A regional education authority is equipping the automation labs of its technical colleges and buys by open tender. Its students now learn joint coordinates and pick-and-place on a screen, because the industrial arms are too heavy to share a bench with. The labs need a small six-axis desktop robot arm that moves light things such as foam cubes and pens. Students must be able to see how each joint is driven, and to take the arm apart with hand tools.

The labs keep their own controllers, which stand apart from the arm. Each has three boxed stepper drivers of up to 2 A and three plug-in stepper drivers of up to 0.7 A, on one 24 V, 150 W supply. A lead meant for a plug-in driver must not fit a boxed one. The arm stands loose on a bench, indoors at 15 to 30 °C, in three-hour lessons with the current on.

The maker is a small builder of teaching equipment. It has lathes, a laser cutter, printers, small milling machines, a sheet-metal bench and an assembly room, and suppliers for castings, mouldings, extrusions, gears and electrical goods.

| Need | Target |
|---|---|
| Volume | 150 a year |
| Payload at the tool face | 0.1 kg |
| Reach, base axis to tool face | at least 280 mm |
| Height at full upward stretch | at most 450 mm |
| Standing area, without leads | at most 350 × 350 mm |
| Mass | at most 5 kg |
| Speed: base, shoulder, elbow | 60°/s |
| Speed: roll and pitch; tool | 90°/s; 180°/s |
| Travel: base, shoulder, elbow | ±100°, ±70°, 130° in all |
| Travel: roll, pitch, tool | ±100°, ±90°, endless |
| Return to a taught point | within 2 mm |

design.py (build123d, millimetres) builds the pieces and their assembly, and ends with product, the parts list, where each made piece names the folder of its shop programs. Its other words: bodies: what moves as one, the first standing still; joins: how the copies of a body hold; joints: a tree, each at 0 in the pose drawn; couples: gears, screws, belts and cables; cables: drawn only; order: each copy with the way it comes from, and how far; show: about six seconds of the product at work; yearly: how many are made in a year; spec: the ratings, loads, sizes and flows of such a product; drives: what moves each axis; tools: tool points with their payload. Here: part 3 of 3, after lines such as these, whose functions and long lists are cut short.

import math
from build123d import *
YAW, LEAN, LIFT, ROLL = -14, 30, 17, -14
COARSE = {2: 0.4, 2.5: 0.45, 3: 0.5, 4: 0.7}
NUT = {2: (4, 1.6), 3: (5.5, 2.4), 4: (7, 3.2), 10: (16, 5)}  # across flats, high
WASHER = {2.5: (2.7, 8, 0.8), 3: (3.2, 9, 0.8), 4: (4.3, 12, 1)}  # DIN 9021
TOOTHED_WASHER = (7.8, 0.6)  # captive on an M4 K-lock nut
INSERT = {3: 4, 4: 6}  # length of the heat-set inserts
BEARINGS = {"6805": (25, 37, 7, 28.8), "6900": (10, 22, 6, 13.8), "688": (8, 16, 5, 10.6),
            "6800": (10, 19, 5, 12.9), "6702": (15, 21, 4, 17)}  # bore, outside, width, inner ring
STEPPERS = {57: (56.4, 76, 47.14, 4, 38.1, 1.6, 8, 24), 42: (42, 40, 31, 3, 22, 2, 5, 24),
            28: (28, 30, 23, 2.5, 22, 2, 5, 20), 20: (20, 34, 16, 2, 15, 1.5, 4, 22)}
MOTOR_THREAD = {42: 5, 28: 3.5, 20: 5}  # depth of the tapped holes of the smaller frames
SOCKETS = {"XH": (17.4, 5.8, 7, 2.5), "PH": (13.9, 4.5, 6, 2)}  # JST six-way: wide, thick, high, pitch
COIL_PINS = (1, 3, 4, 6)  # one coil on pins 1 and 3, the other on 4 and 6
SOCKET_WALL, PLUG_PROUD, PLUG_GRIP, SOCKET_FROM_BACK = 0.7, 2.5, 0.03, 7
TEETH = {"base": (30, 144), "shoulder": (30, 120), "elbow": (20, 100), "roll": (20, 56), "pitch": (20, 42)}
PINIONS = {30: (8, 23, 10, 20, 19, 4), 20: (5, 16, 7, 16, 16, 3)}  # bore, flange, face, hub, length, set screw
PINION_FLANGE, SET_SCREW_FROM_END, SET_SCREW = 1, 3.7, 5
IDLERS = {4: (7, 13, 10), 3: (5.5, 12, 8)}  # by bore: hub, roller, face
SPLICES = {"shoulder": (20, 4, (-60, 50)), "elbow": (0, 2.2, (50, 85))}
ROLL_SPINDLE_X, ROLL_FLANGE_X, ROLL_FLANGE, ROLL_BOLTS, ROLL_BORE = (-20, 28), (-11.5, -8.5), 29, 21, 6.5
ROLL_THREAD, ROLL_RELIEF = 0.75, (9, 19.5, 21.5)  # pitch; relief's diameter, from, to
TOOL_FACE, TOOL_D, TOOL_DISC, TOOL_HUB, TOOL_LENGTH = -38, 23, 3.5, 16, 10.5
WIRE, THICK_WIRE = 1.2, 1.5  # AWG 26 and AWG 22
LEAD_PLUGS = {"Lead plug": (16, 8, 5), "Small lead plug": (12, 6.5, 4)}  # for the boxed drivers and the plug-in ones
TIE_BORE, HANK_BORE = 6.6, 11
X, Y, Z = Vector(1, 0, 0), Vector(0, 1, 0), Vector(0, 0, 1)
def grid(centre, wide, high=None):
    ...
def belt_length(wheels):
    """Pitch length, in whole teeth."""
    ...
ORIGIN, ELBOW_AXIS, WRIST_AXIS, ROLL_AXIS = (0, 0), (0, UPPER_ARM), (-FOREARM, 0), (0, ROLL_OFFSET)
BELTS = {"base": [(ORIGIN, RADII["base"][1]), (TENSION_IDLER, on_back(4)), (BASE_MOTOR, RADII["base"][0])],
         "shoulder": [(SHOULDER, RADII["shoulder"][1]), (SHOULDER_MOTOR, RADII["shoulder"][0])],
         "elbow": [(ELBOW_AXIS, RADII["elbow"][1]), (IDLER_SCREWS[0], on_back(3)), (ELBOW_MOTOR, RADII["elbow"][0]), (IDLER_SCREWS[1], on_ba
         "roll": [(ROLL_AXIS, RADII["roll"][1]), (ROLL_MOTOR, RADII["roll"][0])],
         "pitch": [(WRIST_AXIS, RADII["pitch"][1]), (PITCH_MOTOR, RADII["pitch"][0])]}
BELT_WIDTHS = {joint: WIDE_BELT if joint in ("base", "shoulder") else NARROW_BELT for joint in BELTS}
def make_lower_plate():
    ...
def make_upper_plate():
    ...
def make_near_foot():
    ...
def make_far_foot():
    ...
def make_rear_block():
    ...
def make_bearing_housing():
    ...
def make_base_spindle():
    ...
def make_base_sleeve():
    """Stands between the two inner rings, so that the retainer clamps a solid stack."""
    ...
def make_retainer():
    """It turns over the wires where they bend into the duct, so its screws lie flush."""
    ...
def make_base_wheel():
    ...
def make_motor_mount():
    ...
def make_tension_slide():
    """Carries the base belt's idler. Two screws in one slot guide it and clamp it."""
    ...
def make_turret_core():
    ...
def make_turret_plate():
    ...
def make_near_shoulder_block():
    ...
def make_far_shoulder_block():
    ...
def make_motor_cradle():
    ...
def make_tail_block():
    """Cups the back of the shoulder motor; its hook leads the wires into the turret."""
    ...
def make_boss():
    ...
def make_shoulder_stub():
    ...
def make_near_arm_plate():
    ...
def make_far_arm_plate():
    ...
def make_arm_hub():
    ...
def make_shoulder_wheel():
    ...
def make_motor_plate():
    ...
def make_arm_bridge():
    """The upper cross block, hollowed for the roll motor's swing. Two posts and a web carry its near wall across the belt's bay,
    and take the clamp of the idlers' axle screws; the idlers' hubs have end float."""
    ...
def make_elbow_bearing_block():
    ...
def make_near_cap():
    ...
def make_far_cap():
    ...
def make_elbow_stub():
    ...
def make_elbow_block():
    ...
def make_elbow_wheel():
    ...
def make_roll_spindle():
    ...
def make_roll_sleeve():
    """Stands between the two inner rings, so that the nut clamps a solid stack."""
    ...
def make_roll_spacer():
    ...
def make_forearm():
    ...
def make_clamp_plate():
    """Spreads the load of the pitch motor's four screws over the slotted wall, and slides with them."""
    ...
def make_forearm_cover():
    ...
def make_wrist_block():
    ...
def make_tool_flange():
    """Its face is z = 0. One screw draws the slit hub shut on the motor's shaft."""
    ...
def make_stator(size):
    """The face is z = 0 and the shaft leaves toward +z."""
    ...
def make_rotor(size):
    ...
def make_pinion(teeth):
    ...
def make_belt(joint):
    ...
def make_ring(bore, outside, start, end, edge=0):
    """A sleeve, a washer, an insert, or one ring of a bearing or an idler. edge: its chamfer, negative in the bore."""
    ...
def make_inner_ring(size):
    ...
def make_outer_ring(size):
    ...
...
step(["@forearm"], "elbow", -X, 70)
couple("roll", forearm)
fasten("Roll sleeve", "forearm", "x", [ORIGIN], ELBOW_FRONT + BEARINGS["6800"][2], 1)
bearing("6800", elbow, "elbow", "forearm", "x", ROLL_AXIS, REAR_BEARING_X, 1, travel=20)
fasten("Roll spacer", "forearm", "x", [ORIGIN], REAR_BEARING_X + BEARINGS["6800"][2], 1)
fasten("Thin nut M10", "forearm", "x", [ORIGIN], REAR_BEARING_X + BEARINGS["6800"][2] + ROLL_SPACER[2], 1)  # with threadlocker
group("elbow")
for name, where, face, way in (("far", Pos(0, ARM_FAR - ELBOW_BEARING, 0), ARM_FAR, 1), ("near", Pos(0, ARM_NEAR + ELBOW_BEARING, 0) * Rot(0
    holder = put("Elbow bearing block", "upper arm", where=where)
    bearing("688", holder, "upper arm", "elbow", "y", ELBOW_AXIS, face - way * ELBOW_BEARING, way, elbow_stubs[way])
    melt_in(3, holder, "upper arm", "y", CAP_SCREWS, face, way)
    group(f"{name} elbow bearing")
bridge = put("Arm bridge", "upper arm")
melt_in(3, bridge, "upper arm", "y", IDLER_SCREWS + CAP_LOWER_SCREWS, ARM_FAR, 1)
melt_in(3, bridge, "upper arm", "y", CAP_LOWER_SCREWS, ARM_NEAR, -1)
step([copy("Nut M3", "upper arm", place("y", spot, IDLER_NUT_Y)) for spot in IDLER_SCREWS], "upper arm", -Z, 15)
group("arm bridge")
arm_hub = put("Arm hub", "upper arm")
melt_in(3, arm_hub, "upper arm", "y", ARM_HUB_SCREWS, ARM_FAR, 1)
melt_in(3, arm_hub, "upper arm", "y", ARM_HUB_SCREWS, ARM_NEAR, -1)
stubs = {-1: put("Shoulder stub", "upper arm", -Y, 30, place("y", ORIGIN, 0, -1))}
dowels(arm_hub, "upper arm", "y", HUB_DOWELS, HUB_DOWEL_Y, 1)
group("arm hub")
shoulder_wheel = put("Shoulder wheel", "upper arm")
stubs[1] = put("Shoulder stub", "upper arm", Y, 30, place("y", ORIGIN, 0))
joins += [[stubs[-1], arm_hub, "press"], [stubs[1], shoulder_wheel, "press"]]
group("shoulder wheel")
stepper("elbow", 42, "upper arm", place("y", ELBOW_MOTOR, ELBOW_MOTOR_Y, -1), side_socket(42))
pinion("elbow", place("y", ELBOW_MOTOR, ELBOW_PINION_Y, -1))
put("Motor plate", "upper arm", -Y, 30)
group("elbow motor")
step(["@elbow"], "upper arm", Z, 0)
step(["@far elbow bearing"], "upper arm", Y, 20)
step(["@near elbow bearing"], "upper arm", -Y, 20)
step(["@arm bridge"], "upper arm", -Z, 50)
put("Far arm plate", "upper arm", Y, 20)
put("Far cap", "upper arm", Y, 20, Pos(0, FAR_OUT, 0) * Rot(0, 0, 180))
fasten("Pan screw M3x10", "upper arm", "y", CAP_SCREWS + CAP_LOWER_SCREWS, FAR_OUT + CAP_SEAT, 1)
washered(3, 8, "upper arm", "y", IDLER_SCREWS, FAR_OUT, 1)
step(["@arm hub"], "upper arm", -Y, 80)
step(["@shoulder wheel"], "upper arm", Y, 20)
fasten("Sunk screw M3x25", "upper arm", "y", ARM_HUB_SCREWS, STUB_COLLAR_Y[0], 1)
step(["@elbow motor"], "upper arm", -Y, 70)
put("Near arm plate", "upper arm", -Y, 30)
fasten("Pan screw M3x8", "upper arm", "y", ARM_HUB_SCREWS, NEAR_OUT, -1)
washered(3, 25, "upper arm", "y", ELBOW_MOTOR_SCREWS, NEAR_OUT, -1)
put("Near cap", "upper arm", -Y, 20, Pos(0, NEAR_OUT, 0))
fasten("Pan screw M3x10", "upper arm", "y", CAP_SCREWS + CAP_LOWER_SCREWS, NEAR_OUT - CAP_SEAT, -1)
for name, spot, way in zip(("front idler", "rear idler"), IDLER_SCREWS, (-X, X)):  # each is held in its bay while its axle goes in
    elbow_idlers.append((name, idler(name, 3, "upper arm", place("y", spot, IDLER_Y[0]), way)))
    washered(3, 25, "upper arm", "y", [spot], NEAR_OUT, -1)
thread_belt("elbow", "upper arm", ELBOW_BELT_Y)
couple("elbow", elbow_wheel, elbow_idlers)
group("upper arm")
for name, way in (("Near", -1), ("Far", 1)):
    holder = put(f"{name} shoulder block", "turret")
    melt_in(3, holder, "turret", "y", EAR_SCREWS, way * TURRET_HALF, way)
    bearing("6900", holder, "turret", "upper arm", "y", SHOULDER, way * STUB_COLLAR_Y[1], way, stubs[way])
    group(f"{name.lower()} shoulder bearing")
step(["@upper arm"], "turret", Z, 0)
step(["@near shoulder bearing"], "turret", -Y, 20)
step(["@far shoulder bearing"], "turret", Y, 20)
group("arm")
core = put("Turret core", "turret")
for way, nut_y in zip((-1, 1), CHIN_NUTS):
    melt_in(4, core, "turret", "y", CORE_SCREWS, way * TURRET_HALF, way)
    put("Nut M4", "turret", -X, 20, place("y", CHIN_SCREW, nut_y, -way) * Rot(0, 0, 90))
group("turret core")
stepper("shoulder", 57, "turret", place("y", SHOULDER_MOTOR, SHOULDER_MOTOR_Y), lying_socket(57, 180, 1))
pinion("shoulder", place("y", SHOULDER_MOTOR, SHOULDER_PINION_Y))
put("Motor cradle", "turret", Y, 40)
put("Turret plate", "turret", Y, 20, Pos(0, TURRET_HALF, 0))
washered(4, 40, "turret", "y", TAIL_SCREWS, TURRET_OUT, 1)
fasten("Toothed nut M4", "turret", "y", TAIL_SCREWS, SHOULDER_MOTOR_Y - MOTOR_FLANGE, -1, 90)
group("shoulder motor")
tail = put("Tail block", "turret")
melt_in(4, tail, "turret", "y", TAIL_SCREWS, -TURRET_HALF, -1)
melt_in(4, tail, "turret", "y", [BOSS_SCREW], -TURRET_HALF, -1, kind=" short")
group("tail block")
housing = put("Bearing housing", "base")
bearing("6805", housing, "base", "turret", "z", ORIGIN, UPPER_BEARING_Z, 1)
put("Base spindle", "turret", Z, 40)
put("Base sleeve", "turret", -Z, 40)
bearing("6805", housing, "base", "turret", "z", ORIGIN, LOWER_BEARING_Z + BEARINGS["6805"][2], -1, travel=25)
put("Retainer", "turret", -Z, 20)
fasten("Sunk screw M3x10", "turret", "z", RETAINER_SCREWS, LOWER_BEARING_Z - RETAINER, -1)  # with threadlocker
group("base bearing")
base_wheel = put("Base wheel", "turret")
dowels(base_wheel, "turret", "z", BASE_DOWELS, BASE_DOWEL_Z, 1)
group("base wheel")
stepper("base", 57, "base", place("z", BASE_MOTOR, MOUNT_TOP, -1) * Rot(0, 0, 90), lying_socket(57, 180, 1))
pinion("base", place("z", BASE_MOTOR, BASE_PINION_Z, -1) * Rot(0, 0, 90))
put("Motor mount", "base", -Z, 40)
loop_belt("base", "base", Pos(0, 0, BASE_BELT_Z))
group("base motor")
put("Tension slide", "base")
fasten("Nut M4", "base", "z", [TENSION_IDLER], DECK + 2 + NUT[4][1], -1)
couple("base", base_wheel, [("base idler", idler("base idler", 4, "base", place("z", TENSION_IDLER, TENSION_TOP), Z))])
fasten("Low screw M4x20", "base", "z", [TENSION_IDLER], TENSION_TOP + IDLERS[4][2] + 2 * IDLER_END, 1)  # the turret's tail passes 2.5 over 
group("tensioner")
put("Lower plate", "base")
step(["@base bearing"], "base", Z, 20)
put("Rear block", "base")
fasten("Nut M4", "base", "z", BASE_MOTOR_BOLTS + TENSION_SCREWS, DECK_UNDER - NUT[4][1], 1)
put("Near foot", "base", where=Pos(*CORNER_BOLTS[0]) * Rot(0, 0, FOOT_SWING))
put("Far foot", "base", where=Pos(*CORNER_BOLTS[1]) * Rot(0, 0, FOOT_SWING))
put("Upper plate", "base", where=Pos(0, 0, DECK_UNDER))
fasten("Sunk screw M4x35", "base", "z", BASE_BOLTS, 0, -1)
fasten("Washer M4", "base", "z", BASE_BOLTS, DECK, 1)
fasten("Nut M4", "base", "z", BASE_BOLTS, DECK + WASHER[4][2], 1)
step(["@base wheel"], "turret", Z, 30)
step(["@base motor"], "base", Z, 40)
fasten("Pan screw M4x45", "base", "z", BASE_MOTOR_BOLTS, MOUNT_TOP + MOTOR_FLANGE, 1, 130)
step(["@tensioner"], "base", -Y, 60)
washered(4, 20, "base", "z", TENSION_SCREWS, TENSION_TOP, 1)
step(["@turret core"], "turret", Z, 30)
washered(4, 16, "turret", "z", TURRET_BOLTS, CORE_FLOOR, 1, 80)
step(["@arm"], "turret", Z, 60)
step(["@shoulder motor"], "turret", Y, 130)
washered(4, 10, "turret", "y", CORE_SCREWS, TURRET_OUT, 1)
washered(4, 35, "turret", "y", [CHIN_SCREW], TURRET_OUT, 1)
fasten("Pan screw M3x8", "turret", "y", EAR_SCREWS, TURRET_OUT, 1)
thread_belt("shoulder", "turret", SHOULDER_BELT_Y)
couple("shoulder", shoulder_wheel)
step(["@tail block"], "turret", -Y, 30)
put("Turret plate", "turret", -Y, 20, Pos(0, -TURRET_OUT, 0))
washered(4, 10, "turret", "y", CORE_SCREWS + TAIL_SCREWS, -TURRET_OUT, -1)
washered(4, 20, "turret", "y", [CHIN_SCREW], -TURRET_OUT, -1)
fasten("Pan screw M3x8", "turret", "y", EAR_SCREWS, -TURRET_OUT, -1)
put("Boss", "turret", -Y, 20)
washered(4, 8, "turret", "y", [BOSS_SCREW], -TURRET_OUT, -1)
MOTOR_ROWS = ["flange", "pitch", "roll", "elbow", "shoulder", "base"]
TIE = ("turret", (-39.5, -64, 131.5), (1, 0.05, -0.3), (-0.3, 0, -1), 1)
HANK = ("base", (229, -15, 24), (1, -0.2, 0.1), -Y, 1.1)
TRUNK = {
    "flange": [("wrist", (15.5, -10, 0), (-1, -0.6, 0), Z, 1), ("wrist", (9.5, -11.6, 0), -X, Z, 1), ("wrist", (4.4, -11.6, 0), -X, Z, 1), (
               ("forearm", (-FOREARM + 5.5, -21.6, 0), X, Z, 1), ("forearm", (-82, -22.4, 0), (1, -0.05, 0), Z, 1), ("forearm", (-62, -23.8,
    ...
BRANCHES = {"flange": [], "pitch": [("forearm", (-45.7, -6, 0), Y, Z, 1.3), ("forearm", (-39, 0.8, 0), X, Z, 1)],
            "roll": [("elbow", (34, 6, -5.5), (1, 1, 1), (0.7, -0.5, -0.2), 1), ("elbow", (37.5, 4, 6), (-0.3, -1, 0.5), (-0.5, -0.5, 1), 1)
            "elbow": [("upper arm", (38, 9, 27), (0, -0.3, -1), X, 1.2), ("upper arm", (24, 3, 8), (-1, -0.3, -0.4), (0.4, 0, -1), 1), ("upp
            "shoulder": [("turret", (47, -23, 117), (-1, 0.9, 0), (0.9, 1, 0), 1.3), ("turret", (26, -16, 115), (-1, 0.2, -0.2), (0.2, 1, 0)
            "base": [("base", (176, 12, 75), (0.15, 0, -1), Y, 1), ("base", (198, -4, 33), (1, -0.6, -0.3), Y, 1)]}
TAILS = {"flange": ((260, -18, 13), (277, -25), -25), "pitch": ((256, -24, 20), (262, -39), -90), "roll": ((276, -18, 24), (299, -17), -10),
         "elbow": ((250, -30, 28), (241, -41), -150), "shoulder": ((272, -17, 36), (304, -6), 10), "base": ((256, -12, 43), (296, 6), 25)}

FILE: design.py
COLOURS = ["#c8302c plastic", "#2848b0 plastic", "#1f9a70 plastic", "#d8c040 plastic"]


def station(body, at, way, across, spacing, d, column, row=0):
    way = Vector(way).normalized()
    across = (Vector(across) - way * Vector(across).dot(way)).normalized()
    shift = (across * column * (d + 0.02) + across.cross(way) * row * (WIRE + 0.02)) * spacing
    return [body, point(FRAMES[body], Vector(at) + shift), heading(FRAMES[body], way)]


cables, lead_plugs = [], []
for k, motor in enumerate(MOTOR_ROWS):
    d, (crest, (x, y), turn) = THICK_WIRE if motor in ("base", "shoulder") else WIRE, TAILS[motor]
    plug = Pos(x, y) * Rot(0, 0, turn)
    kind = "Small lead plug" if motor in MOTOR_ROWS[:3] else "Lead plug"
    lead_plugs.append(copy(kind, "base", plug))
    for column, pin, colour in zip((-1.5, -0.5, 0.5, 1.5), COIL_PINS, COLOURS):
        through = [station(*s, d, column) for s in BRANCHES[motor]]
        if motor in sockets:
            body, socket, series = sockets[motor]
            way = math.copysign(1, Vector(heading(socket, X)).dot(Vector(BRANCHES[motor][0][3])))
            through.insert(0, [body, point(FRAMES[body] * socket, (way * (pin - 3.5) * SOCKETS[series][3], 0, SOCKETS[series][2] + PLUG_PROUD)), heading(FRAMES[body] * socket)])
        for rows, stretch in enumerate(MOTOR_ROWS[k:], k):
            through += [station(*s, d, column, k - rows / 2) for s in TRUNK[stretch]]
        into = Vector(heading(plug, X))
        along = (Vector(x, y, crest[2]) - into * 25 - Vector(HANK[1])).normalized() + into
        through += [station("base", crest, (along.X, along.Y, 0), into.cross(Z), 2, d, column),
                    station("base", (x, y, LEAD_PLUGS[kind][2] / 2), into, into.cross(Z), 1.1, d, column)]
        cables.append({"d": d, "finish": colour, "through": through})
# The wires come with crimped contacts, which pass every bore. They are threaded from the wrist down, turned into the duct through
# the hand hole, and clicked into the lead plugs' housings at this step; a contact is unlatched again to take a joint apart.
steps.append({"put": lead_plugs, "from": [0, 0, 1], "travel": 20})
for piece, (body, at, way, across, _) in (("Cable tie", TIE), ("Hank tie", HANK)):
    steps.append({"put": [copy(piece, body, Plane(at, x_dir=Vector(way).cross(Vector(across)).cross(Vector(way)) * -1, z_dir=way).location)], "in_place": "tied"})
steps.append({"put": [copy("Relief tie", "base")], "in_place": "tied"})


def copies(piece, shape):
    return [where * shape for where in places[piece]]


if __name__ == "__main__":
    assembly = Compound(children=[
        *copies("Boss", make_boss()),  # Boss
        *copies("Turret plate", make_turret_plate()),  # Turret plate
        *copies("Motor mount", make_motor_mount()),  # Motor mount
        *copies("Base wheel", make_base_wheel()),  # Base wheel
        *copies("Upper plate", make_upper_plate()),  # Upper plate
        *copies("Far foot", make_far_foot()),  # Far foot
        *copies("Near foot", make_near_foot()),  # Near foot
        *copies("Rear block", make_rear_block()),  # Rear block
        *copies("Lower plate", make_lower_plate()),  # Lower plate
        *copies("Tension slide", make_tension_slide()),  # Tension slide
        *copies("Retainer", make_retainer()),  # Retainer
        *copies("Base spindle", make_base_spindle()),  # Base spindle
        *copies("Base sleeve", make_base_sleeve()),  # Base sleeve
        *copies("Bearing housing", make_bearing_housing()),  # Bearing housing
        *copies("Tail block", make_tail_block()),  # Tail block
        *copies("Motor cradle", make_motor_cradle()),  # Motor cradle
        *copies("Turret core", make_turret_core()),  # Turret core
        *copies("Far shoulder block", make_far_shoulder_block()),  # Far shoulder block
        *copies("Near shoulder block", make_near_shoulder_block()),  # Near shoulder block
        *copies("Shoulder stub", make_shoulder_stub()),  # Shoulder stub
        *copies("Near cap", make_near_cap()),  # Near cap
        *copies("Near arm plate", make_near_arm_plate()),  # Near arm plate
        *copies("Shoulder wheel", make_shoulder_wheel()),  # Shoulder wheel
        *copies("Far cap", make_far_cap()),  # Far cap
        *copies("Far arm plate", make_far_arm_plate()),  # Far arm plate
        *copies("Motor plate", make_motor_plate()),  # Motor plate
        *copies("Arm hub", make_arm_hub()),  # Arm hub
        *copies("Arm bridge", make_arm_bridge()),  # Arm bridge
        *copies("Elbow bearing block", make_elbow_bearing_block()),  # Elbow bearing block
        *copies("Roll spacer", make_roll_spacer()),  # Roll spacer
        *copies("Elbow stub", make_elbow_stub()),  # Elbow stub
        *copies("Elbow wheel", make_elbow_wheel()),  # Elbow wheel
        *copies("Roll sleeve", make_roll_sleeve()),  # Roll sleeve
        *copies("Elbow block", make_elbow_block()),  # Elbow block
        *copies("Roll spindle", make_roll_spindle()),  # Roll spindle
        *copies("Forearm", make_forearm()),  # Forearm
        *copies("Clamp plate", make_clamp_plate()),  # Clamp plate
        *copies("Forearm cover", make_forearm_cover()),  # Forearm cover
        *copies("Wrist block", make_wrist_block()),  # Wrist block
        *copies("Tool flange", make_tool_flange()),  # Tool flange
        *copies("Stepper 20 rotor", make_rotor(20)),  # Stepper 20 rotor
        *copies("Stepper 20 stator", make_stator(20)),  # Stepper 20 stator
        *copies("Stepper 28 rotor", make_rotor(28)),  # Stepper 28 rotor
        *copies("Stepper 28 socket", make_socket("PH")),  # Stepper 28 socket
        *copies("Stepper 28 stator", make_stator(28)),  # Stepper 28 stator
        *copies("Stepper 42 rotor", make_rotor(42)),  # Stepper 42 rotor
        *copies("Stepper 42 socket", make_socket("PH")),  # Stepper 42 socket
        *copies("Stepper 42 stator", make_stator(42)),  # Stepper 42 stator
        *copies("Stepper 57 rotor", make_rotor(57)),  # Stepper 57 rotor
        *copies("Stepper 57 socket", make_socket("XH")),  # Stepper 57 socket
        *copies("Stepper 57 stator", make_stator(57)),  # Stepper 57 stator
        *copies("Pinion 20T", make_pinion(20)),  # Pinion 20T
        *copies("Pinion 30T", make_pinion(30)),  # Pinion 30T
        *copies("Base belt", make_belt("base")),  # Base belt
        *copies("Elbow belt", make_belt("elbow")),  # Elbow belt
        *copies("Pitch belt", make_belt("pitch")),  # Pitch belt
        *copies("Roll belt", make_belt("roll")),  # Roll belt
        *copies("Shoulder belt", make_belt("shoulder")),  # Shoulder belt
        *copies("Elbow belt tie", make_belt_tie("elbow")),  # Elbow belt tie
        *copies("Shoulder belt tie", make_belt_tie("shoulder")),  # Shoulder belt tie
        *copies("Idler 3 hub", make_idler_hub(3)),  # Idler 3 hub
        *copies("Idler 3 roller", make_idler_roller(3)),  # Idler 3 roller
        *copies("Idler 4 hub", make_idler_hub(4)),  # Idler 4 hub
        *copies("Idler 4 roller", make_idler_roller(4)),  # Idler 4 roller
        *copies("Bearing 688 inner ring", make_inner_ring("688")),  # Bearing 688 inner ring
        *copies("Bearing 688 outer ring", make_outer_ring("688")),  # Bearing 688 outer ring
        *copies("Bearing 6702 inner ring", make_inner_ring("6702")),  # Bearing 6702 inner ring
        *copies("Bearing 6702 outer ring", make_outer_ring("6702")),  # Bearing 6702 outer ring
        *copies("Bearing 6800 inner ring", make_inner_ring("6800")),  # Bearing 6800 inner ring
        *copies("Bearing 6800 outer ring", make_outer_ring("6800")),  # Bearing 6800 outer ring
        *copies("Bearing 6805 inner ring", make_inner_ring("6805")),  # Bearing 6805 inner ring
        *copies("Bearing 6805 outer ring", make_outer_ring("6805")),  # Bearing 6805 outer ring
        *copies("Bearing 6900 inner ring", make_inner_ring("6900")),  # Bearing 6900 inner ring
        *copies("Bearing 6900 outer ring", make_outer_ring("6900")),  # Bearing 6900 outer ring
        *copies("Lead plug", make_lead_plug("Lead plug")),  # Lead plug
        *copies("Small lead plug", make_lead_plug("Small lead plug")),  # Small lead plug
        *copies("Plug PH", make_plug("PH")),  # Plug PH
        *copies("Plug XH", make_plug("XH")),  # Plug XH
        *copies("Cable tie", make_cable_tie(TIE_BORE)),  # Cable tie
        *copies("Hank tie", make_cable_tie(HANK_BORE)),  # Hank tie
        *copies("Relief tie", make_relief_tie()),  # Relief tie
        *copies("Pan screw M2x6", make_pan_screw(2, 6)),  # Pan screw M2x6
        *copies("Pan screw M2x12", make_pan_screw(2, 12)),  # Pan screw M2x12
        *copies("Pan screw M2.5x6", make_pan_screw(2.5, 6)),  # Pan screw M2.5x6
        *copies("Pan screw M2.5x8", make_pan_screw(2.5, 8)),  # Pan screw M2.5x8
        *copies("Pan screw M3x8", make_pan_screw(3, 8)),  # Pan screw M3x8
        *copies("Pan screw M3x10", make_pan_screw(3, 10)),  # Pan screw M3x10
        *copies("Pan screw M3x25", make_pan_screw(3, 25)),  # Pan screw M3x25
        *copies("Pan screw M4x8", make_pan_screw(4, 8)),  # Pan screw M4x8
        *copies("Pan screw M4x10", make_pan_screw(4, 10)),  # Pan screw M4x10
        *copies("Pan screw M4x16", make_pan_screw(4, 16)),  # Pan screw M4x16
        *copies("Pan screw M4x20", make_pan_screw(4, 20)),  # Pan screw M4x20
        *copies("Pan screw M4x35", make_pan_screw(4, 35)),  # Pan screw M4x35
        *copies("Pan screw M4x40", make_pan_screw(4, 40)),  # Pan screw M4x40
        *copies("Pan screw M4x45", make_pan_screw(4, 45)),  # Pan screw M4x45
        *copies("Low screw M4x20", make_low_screw(4, 20)),  # Low screw M4x20
        *copies("Dowel 3x16", make_dowel()),  # Dowel 3x16
        *copies("Set screw M3x5", make_set_screw(3, 5)),  # Set screw M3x5
        *copies("Set screw M4x5", make_set_screw(4, 5)),  # Set screw M4x5
        *copies("Sunk screw M3x8", make_sunk_screw(3, 8)),  # Sunk screw M3x8
        *copies("Sunk screw M3x10", make_sunk_screw(3, 10)),  # Sunk screw M3x10
        *copies("Sunk screw M3x14", make_sunk_screw(3, 14)),  # Sunk screw M3x14
        *copies("Sunk screw M3x25", make_sunk_screw(3, 25)),  # Sunk screw M3x25
        *copies("Sunk screw M3x40", make_sunk_screw(3, 40)),  # Sunk screw M3x40
        *copies("Sunk screw M4x35", make_sunk_screw(4, 35)),  # Sunk screw M4x35
        *copies("Nut M2", make_nut(2)),  # Nut M2
        *copies("Nut M3", make_nut(3)),  # Nut M3
        *copies("Nut M4", make_nut(4)),  # Nut M4
        *copies("Thin nut M10", make_nut(10)),  # Thin nut M10
        *copies("Toothed nut M4", make_toothed_nut()),  # Toothed nut M4
        *copies("Washer M2.5", make_ring(*WASHER[2.5][:2], 0, WASHER[2.5][2])),  # Washer M2.5
        *copies("Washer M3", make_ring(*WASHER[3][:2], 0, WASHER[3][2])),  # Washer M3
        *copies("Washer M4", make_ring(*WASHER[4][:2], 0, WASHER[4][2])),  # Washer M4
        *copies("Insert M3", make_ring(3, 4, -INSERT[3], 0)),  # Insert M3
        *copies("Insert M4", make_ring(4, 5, -INSERT[4], 0)),  # Insert M4
        *copies("Insert M4 short", make_ring(4, 5, -INSERT[3], 0)),  # Insert M4 short
    ])

YELLOW, BLACK = "#f5b000 plastic", "#1e1f22 plastic"
MADE = {**dict.fromkeys(["Near foot", "Far foot", "Rear block", "Base wheel", "Motor mount", "Tension slide", "Turret core",
                         "Near shoulder block", "Far shoulder block", "Motor cradle", "Tail block", "Boss", "Arm hub", "Shoulder wheel", "Motor plate", "Arm bridge",
                         "Elbow bearing block", "Near cap", "Far cap", "Elbow block", "Elbow wheel", "Forearm", "Forearm cover", "Wrist block", "Tool flange"], ("PETG", YELLOW)),
        **dict.fromkeys(["Bearing housing", "Turret plate", "Near arm plate", "Far arm plate"], ("PETG", BLACK)),
        **dict.fromkeys(["Lower plate", "Upper plate"], ("acetal (POM)", BLACK)),
        **dict.fromkeys(["Shoulder stub", "Elbow stub"], ("stainless steel 303", "stainless steel")),
        "Clamp plate": ("stainless steel 304", "stainless steel"),
        **dict.fromkeys(["Base spindle", "Base sleeve", "Retainer", "Roll spindle", "Roll sleeve", "Roll spacer"], ("aluminium 6061-T6", "aluminium"))}

MOTORS = {57: ("NEMA 23, 57 x 76", 1.9, 2.8, 950), 42: ("NEMA 17, 42 x 40", 0.4, 1.5, 280),
          28: ("NEMA 11, 28 x 30", 0.085, 1, 105), 20: ("NEMA 8, 20 x 34", 0.03, 0.6, 63)}  # frame, holding torque, its current, grams


def tapped(d, start, end):
    return {"male": False, "d": d, "pitch": COARSE[d], "from": list(start), "to": list(end)}


pieces = {name: {"folder": name.lower().replace(" ", "_"), "material": material, "finish": finish} for name, (material, finish) in MADE.items()}
pieces["Roll spindle"]["threads"] = [{"male": True, "d": 10, "pitch": ROLL_THREAD, "from": [0, 0, ROLL_SPINDLE_X[1]], "to": [0, 0, ROLL_RELIEF[2]]}]
for size, (nema, torque, amps, grams) in MOTORS.items():
    name = f"stepper motor {nema}, {torque} N m, {amps} A"
    _, length, square, screw, _, _, shaft, shaft_length = STEPPERS[size]
    shaft_grams = round(0.0058 * shaft**2 * (length + shaft_length))
    threads = [tapped(screw, (*spot, 0), (*spot, -MOTOR_THREAD[size])) for spot in grid(ORIGIN, square) if size < 57]
    threads += [tapped(screw, (*spot, 1.6 - length), (*spot, 12 - length)) for spot in grid(ORIGIN, square) if size == 28]
    pieces[f"Stepper {size} stator"] = {"bought": name, "material": "steel", "finish": "black paint", "grams": grams - shaft_grams, "threads": threads}
    pieces[f"Stepper {size} rotor"] = {"bought": name, "material": "steel", "finish": "stainless steel", "grams": shaft_grams}
    if size > 20:
        pieces[f"Stepper {size} socket"] = {"bought": name, "material": "PA6", "finish": "white plastic", "grams": 0.5}
for teeth, (bore, _, face, hub, length, screw) in PINIONS.items():
    z = length - SET_SCREW_FROM_END
    pieces[f"Pinion {teeth}T"] = {"bought": f"GT2 pulley, {teeth} teeth, bore {bore}, for a {face - 1} mm belt", "material": "aluminium", "finish": "aluminium",
                                  "grams": {30: 13, 20: 6}[teeth],
                                  "threads": [tapped(screw, (hub / 2, 0, z), (bore / 2, 0, z)), tapped(screw, (0, hub / 2, z), (0, bore / 2, z))]}
for joint, wheels in BELTS.items():
    name, length, width = f"{joint.capitalize()} belt", belt_length(wheels), BELT_WIDTHS[joint]
    kind = f"open, cut to {round(length + 30, -1)}" if joint in SPLICES else f"endless, {length}"
    pieces[name] = {"bought": f"GT2 timing belt, {kind} x {width}", "material": "rubber CR", "finish": "black rubber", "grams": round(length * width * 0.0013, 1)}
    if joint in SPLICES:
        pieces[f"{name} tie"] = {"bought": "cable tie 2.5 x 100", "material": "PA6", "finish": "black plastic", "grams": 0.1}
pieces["Elbow belt tie"].update(bought="cable tie 2.5 x 100, white", finish="white plastic")
for bore, (_, roller, face) in IDLERS.items():
    for part, grams in (("hub", 1.5), ("roller", 3.5)):
        pieces[f"Idler {bore} {part}"] = {"bought": f"smooth belt idler on ball bearings, {bore} x {roller} x {face}", "material": "steel", "finish": "steel", "grams": grams}
for size in BEARINGS:
    for part in ("inner", "outer"):
        pieces[f"Bearing {size} {part} ring"] = {"bought": f"BEARING {size}"}
for part in ("inner", "outer"):
    pieces[f"Bearing 6702 {part} ring"] = {"bought": "ball bearing 6702-2RS, 15 x 21 x 4", "material": "steel", "finish": "steel", "grams": 1.7}
for size in ("6702", "6900"):
    pieces[f"Bearing {size} outer ring"]["finish"] = "blackened steel"
for series in SOCKETS:
    pieces[f"Plug {series}"] = {"bought": f"JST {series} plug, six-way, keyed", "material": "PA6", "finish": "white plastic", "grams": 0.6}
for screw, (_, outside, _) in WASHER.items():
    pieces[f"Washer M{screw}"] = {"bought": f"large washer DIN 9021 M{screw}", "material": "steel", "finish": "stainless steel", "grams": {2.5: 0.28, 3: 0.35, 4: 0.8}[screw]}
for name, (_, wide, _) in LEAD_PLUGS.items():
    pieces[name] = {"bought": f"motor lead plug, four-way, keyed, {wide} wide", "material": "PA6", "finish": "#2f62c4 plastic", "grams": wide / 10}
pieces["Low screw M4x20"] = {"bought": "ultra-low head socket screw M4x20", "material": "steel", "finish": "stainless steel", "grams": 2.2,
                             "threads": [{**tapped(4, (0, 0, 0), (0, 0, -20)), "male": True}]}
pieces["Toothed nut M4"] = {"bought": "K-lock nut M4 with captive toothed washer", "material": "steel", "finish": "zinc steel", "grams": 0.9,
                            "threads": [tapped(4, (0, 0, 0), (0, 0, TOOTHED_WASHER[1] + NUT[4][1]))]}
for name in ("Cable tie", "Relief tie"):
    pieces[name] = {"bought": "cable tie 2.5 x 100", "material": "PA6", "finish": "black plastic", "grams": 0.1}
pieces["Hank tie"] = {"bought": "cable tie 2.5 x 100, red", "material": "PA6", "finish": "#8c2a26 plastic", "grams": 0.15}
STANDARDS = {"Pan screw": "ISO7045", "Sunk screw": "ISO10642", "Set screw": "ISO4026", "Nut": "ISO4032", "Dowel": "ISO2338"}
pieces.update({name: {"bought": name.replace(kind, standard)} for kind, standard in STANDARDS.items() for name in places if name.startswith(kind)})
pieces.update({"Thin nut M10": {"bought": "ISO4035 M10x0.75"}, "Insert M3": {"bought": "INSERT M3x4"}, "Insert M4": {"bought": "INSERT M4x6"},
               "Insert M4 short": {"bought": "INSERT M4x4"}})

# No drive has a brake: the arm is folded to rest before its current is switched off.
# Axis: parent, child, frame, direction, range from the upright pose, angle as drawn, degrees a second, motor, the current set on its driver
AXES = {"base": ("base", "turret", TURRET, Z, (-120, 120), YAW, 60, 57, 0.9),
        "shoulder": ("turret", "upper arm", ARM, Y, (-80, 80), LEAN, 60, 57, 0.9),
        "elbow": ("upper arm", "elbow", ELBOW, Y, (-74, 76), LIFT, 60, 42, 1),
        "roll": ("elbow", "forearm", FORE, X, (-120, 120), ROLL, 90, 28, 0.55),
        "pitch": ("forearm", "wrist", WRIST, Y, (-100, 100), 0, 90, 28, 0.55),
        "flange": ("wrist", "flange", WRIST, -X, None, 0, 180, 20, 0.3)}
# The belts set the currents of axes 1 to 3: the motors slip at 7 N for each mm of belt width, before a tooth jumps, and run at under 4.4 N.
# Heat sets those of axes 4 to 6: 1.7 W in a 28 mm motor and 1.2 W in the 20 mm one keep them under 60 C in their PETG pockets.
RUNNING = 0.6  # share of its holding torque at which a stepper runs without losing steps
axes, drives = [], []
for name, (parent, child, frame, way, limits, drawn, speed, size, current) in AXES.items():
    axes.append({"name": name, "type": "hinge", "on": parent, "moves": child, "at": point(frame), "axis": heading(frame, way),
                 **({"range": [limit - drawn for limit in limits]} if limits else {})})
    _, torque, amps, _ = MOTORS[size]
    peak = torque * current / amps * (TEETH[name][1] / TEETH[name][0] if name in TEETH else 1)
    drives.append({"joint": name, "by": motors[name], "rated": round(RUNNING * peak, 3), "peak": round(peak, 3), "speed": speed, "brake": False})

product = {
    "name": "Six-axis printed stepper robot arm",
    "yearly": 150,
    "pieces": pieces,
    "bodies": bodies,
    "joins": joins,
    "joints": axes + joints,
    "couples": couples,
    "drives": drives,
    "tools": [{"on": flange, "at": point(WRIST, (TOOL_FACE, 0, 0)), "payload_kg": 0.1}],
    "cables": cables,
    "order": order + steps,
    "show": [{"move": {"base": 45, "shoulder": -60, "elbow": -20, "roll": 14, "pitch": -50}, "seconds": 1.6},
             {"move": {"shoulder": -78, "elbow": -22, "pitch": -35, "flange": 70}, "seconds": 0.6},
             {"move": {"shoulder": -52, "elbow": -10, "pitch": -60}, "seconds": 0.7},
             {"move": {"base": -45, "shoulder": -60, "elbow": 10, "roll": 95, "pitch": 50, "flange": -150}, "seconds": 2.3},
             {"move": {"base": 0, "shoulder": 0, "elbow": 0, "roll": 0, "pitch": 0, "flange": 0}, "seconds": 1.6}],
    "spec": {"grams": 3800, "volts": 24, "watts": 150},
}
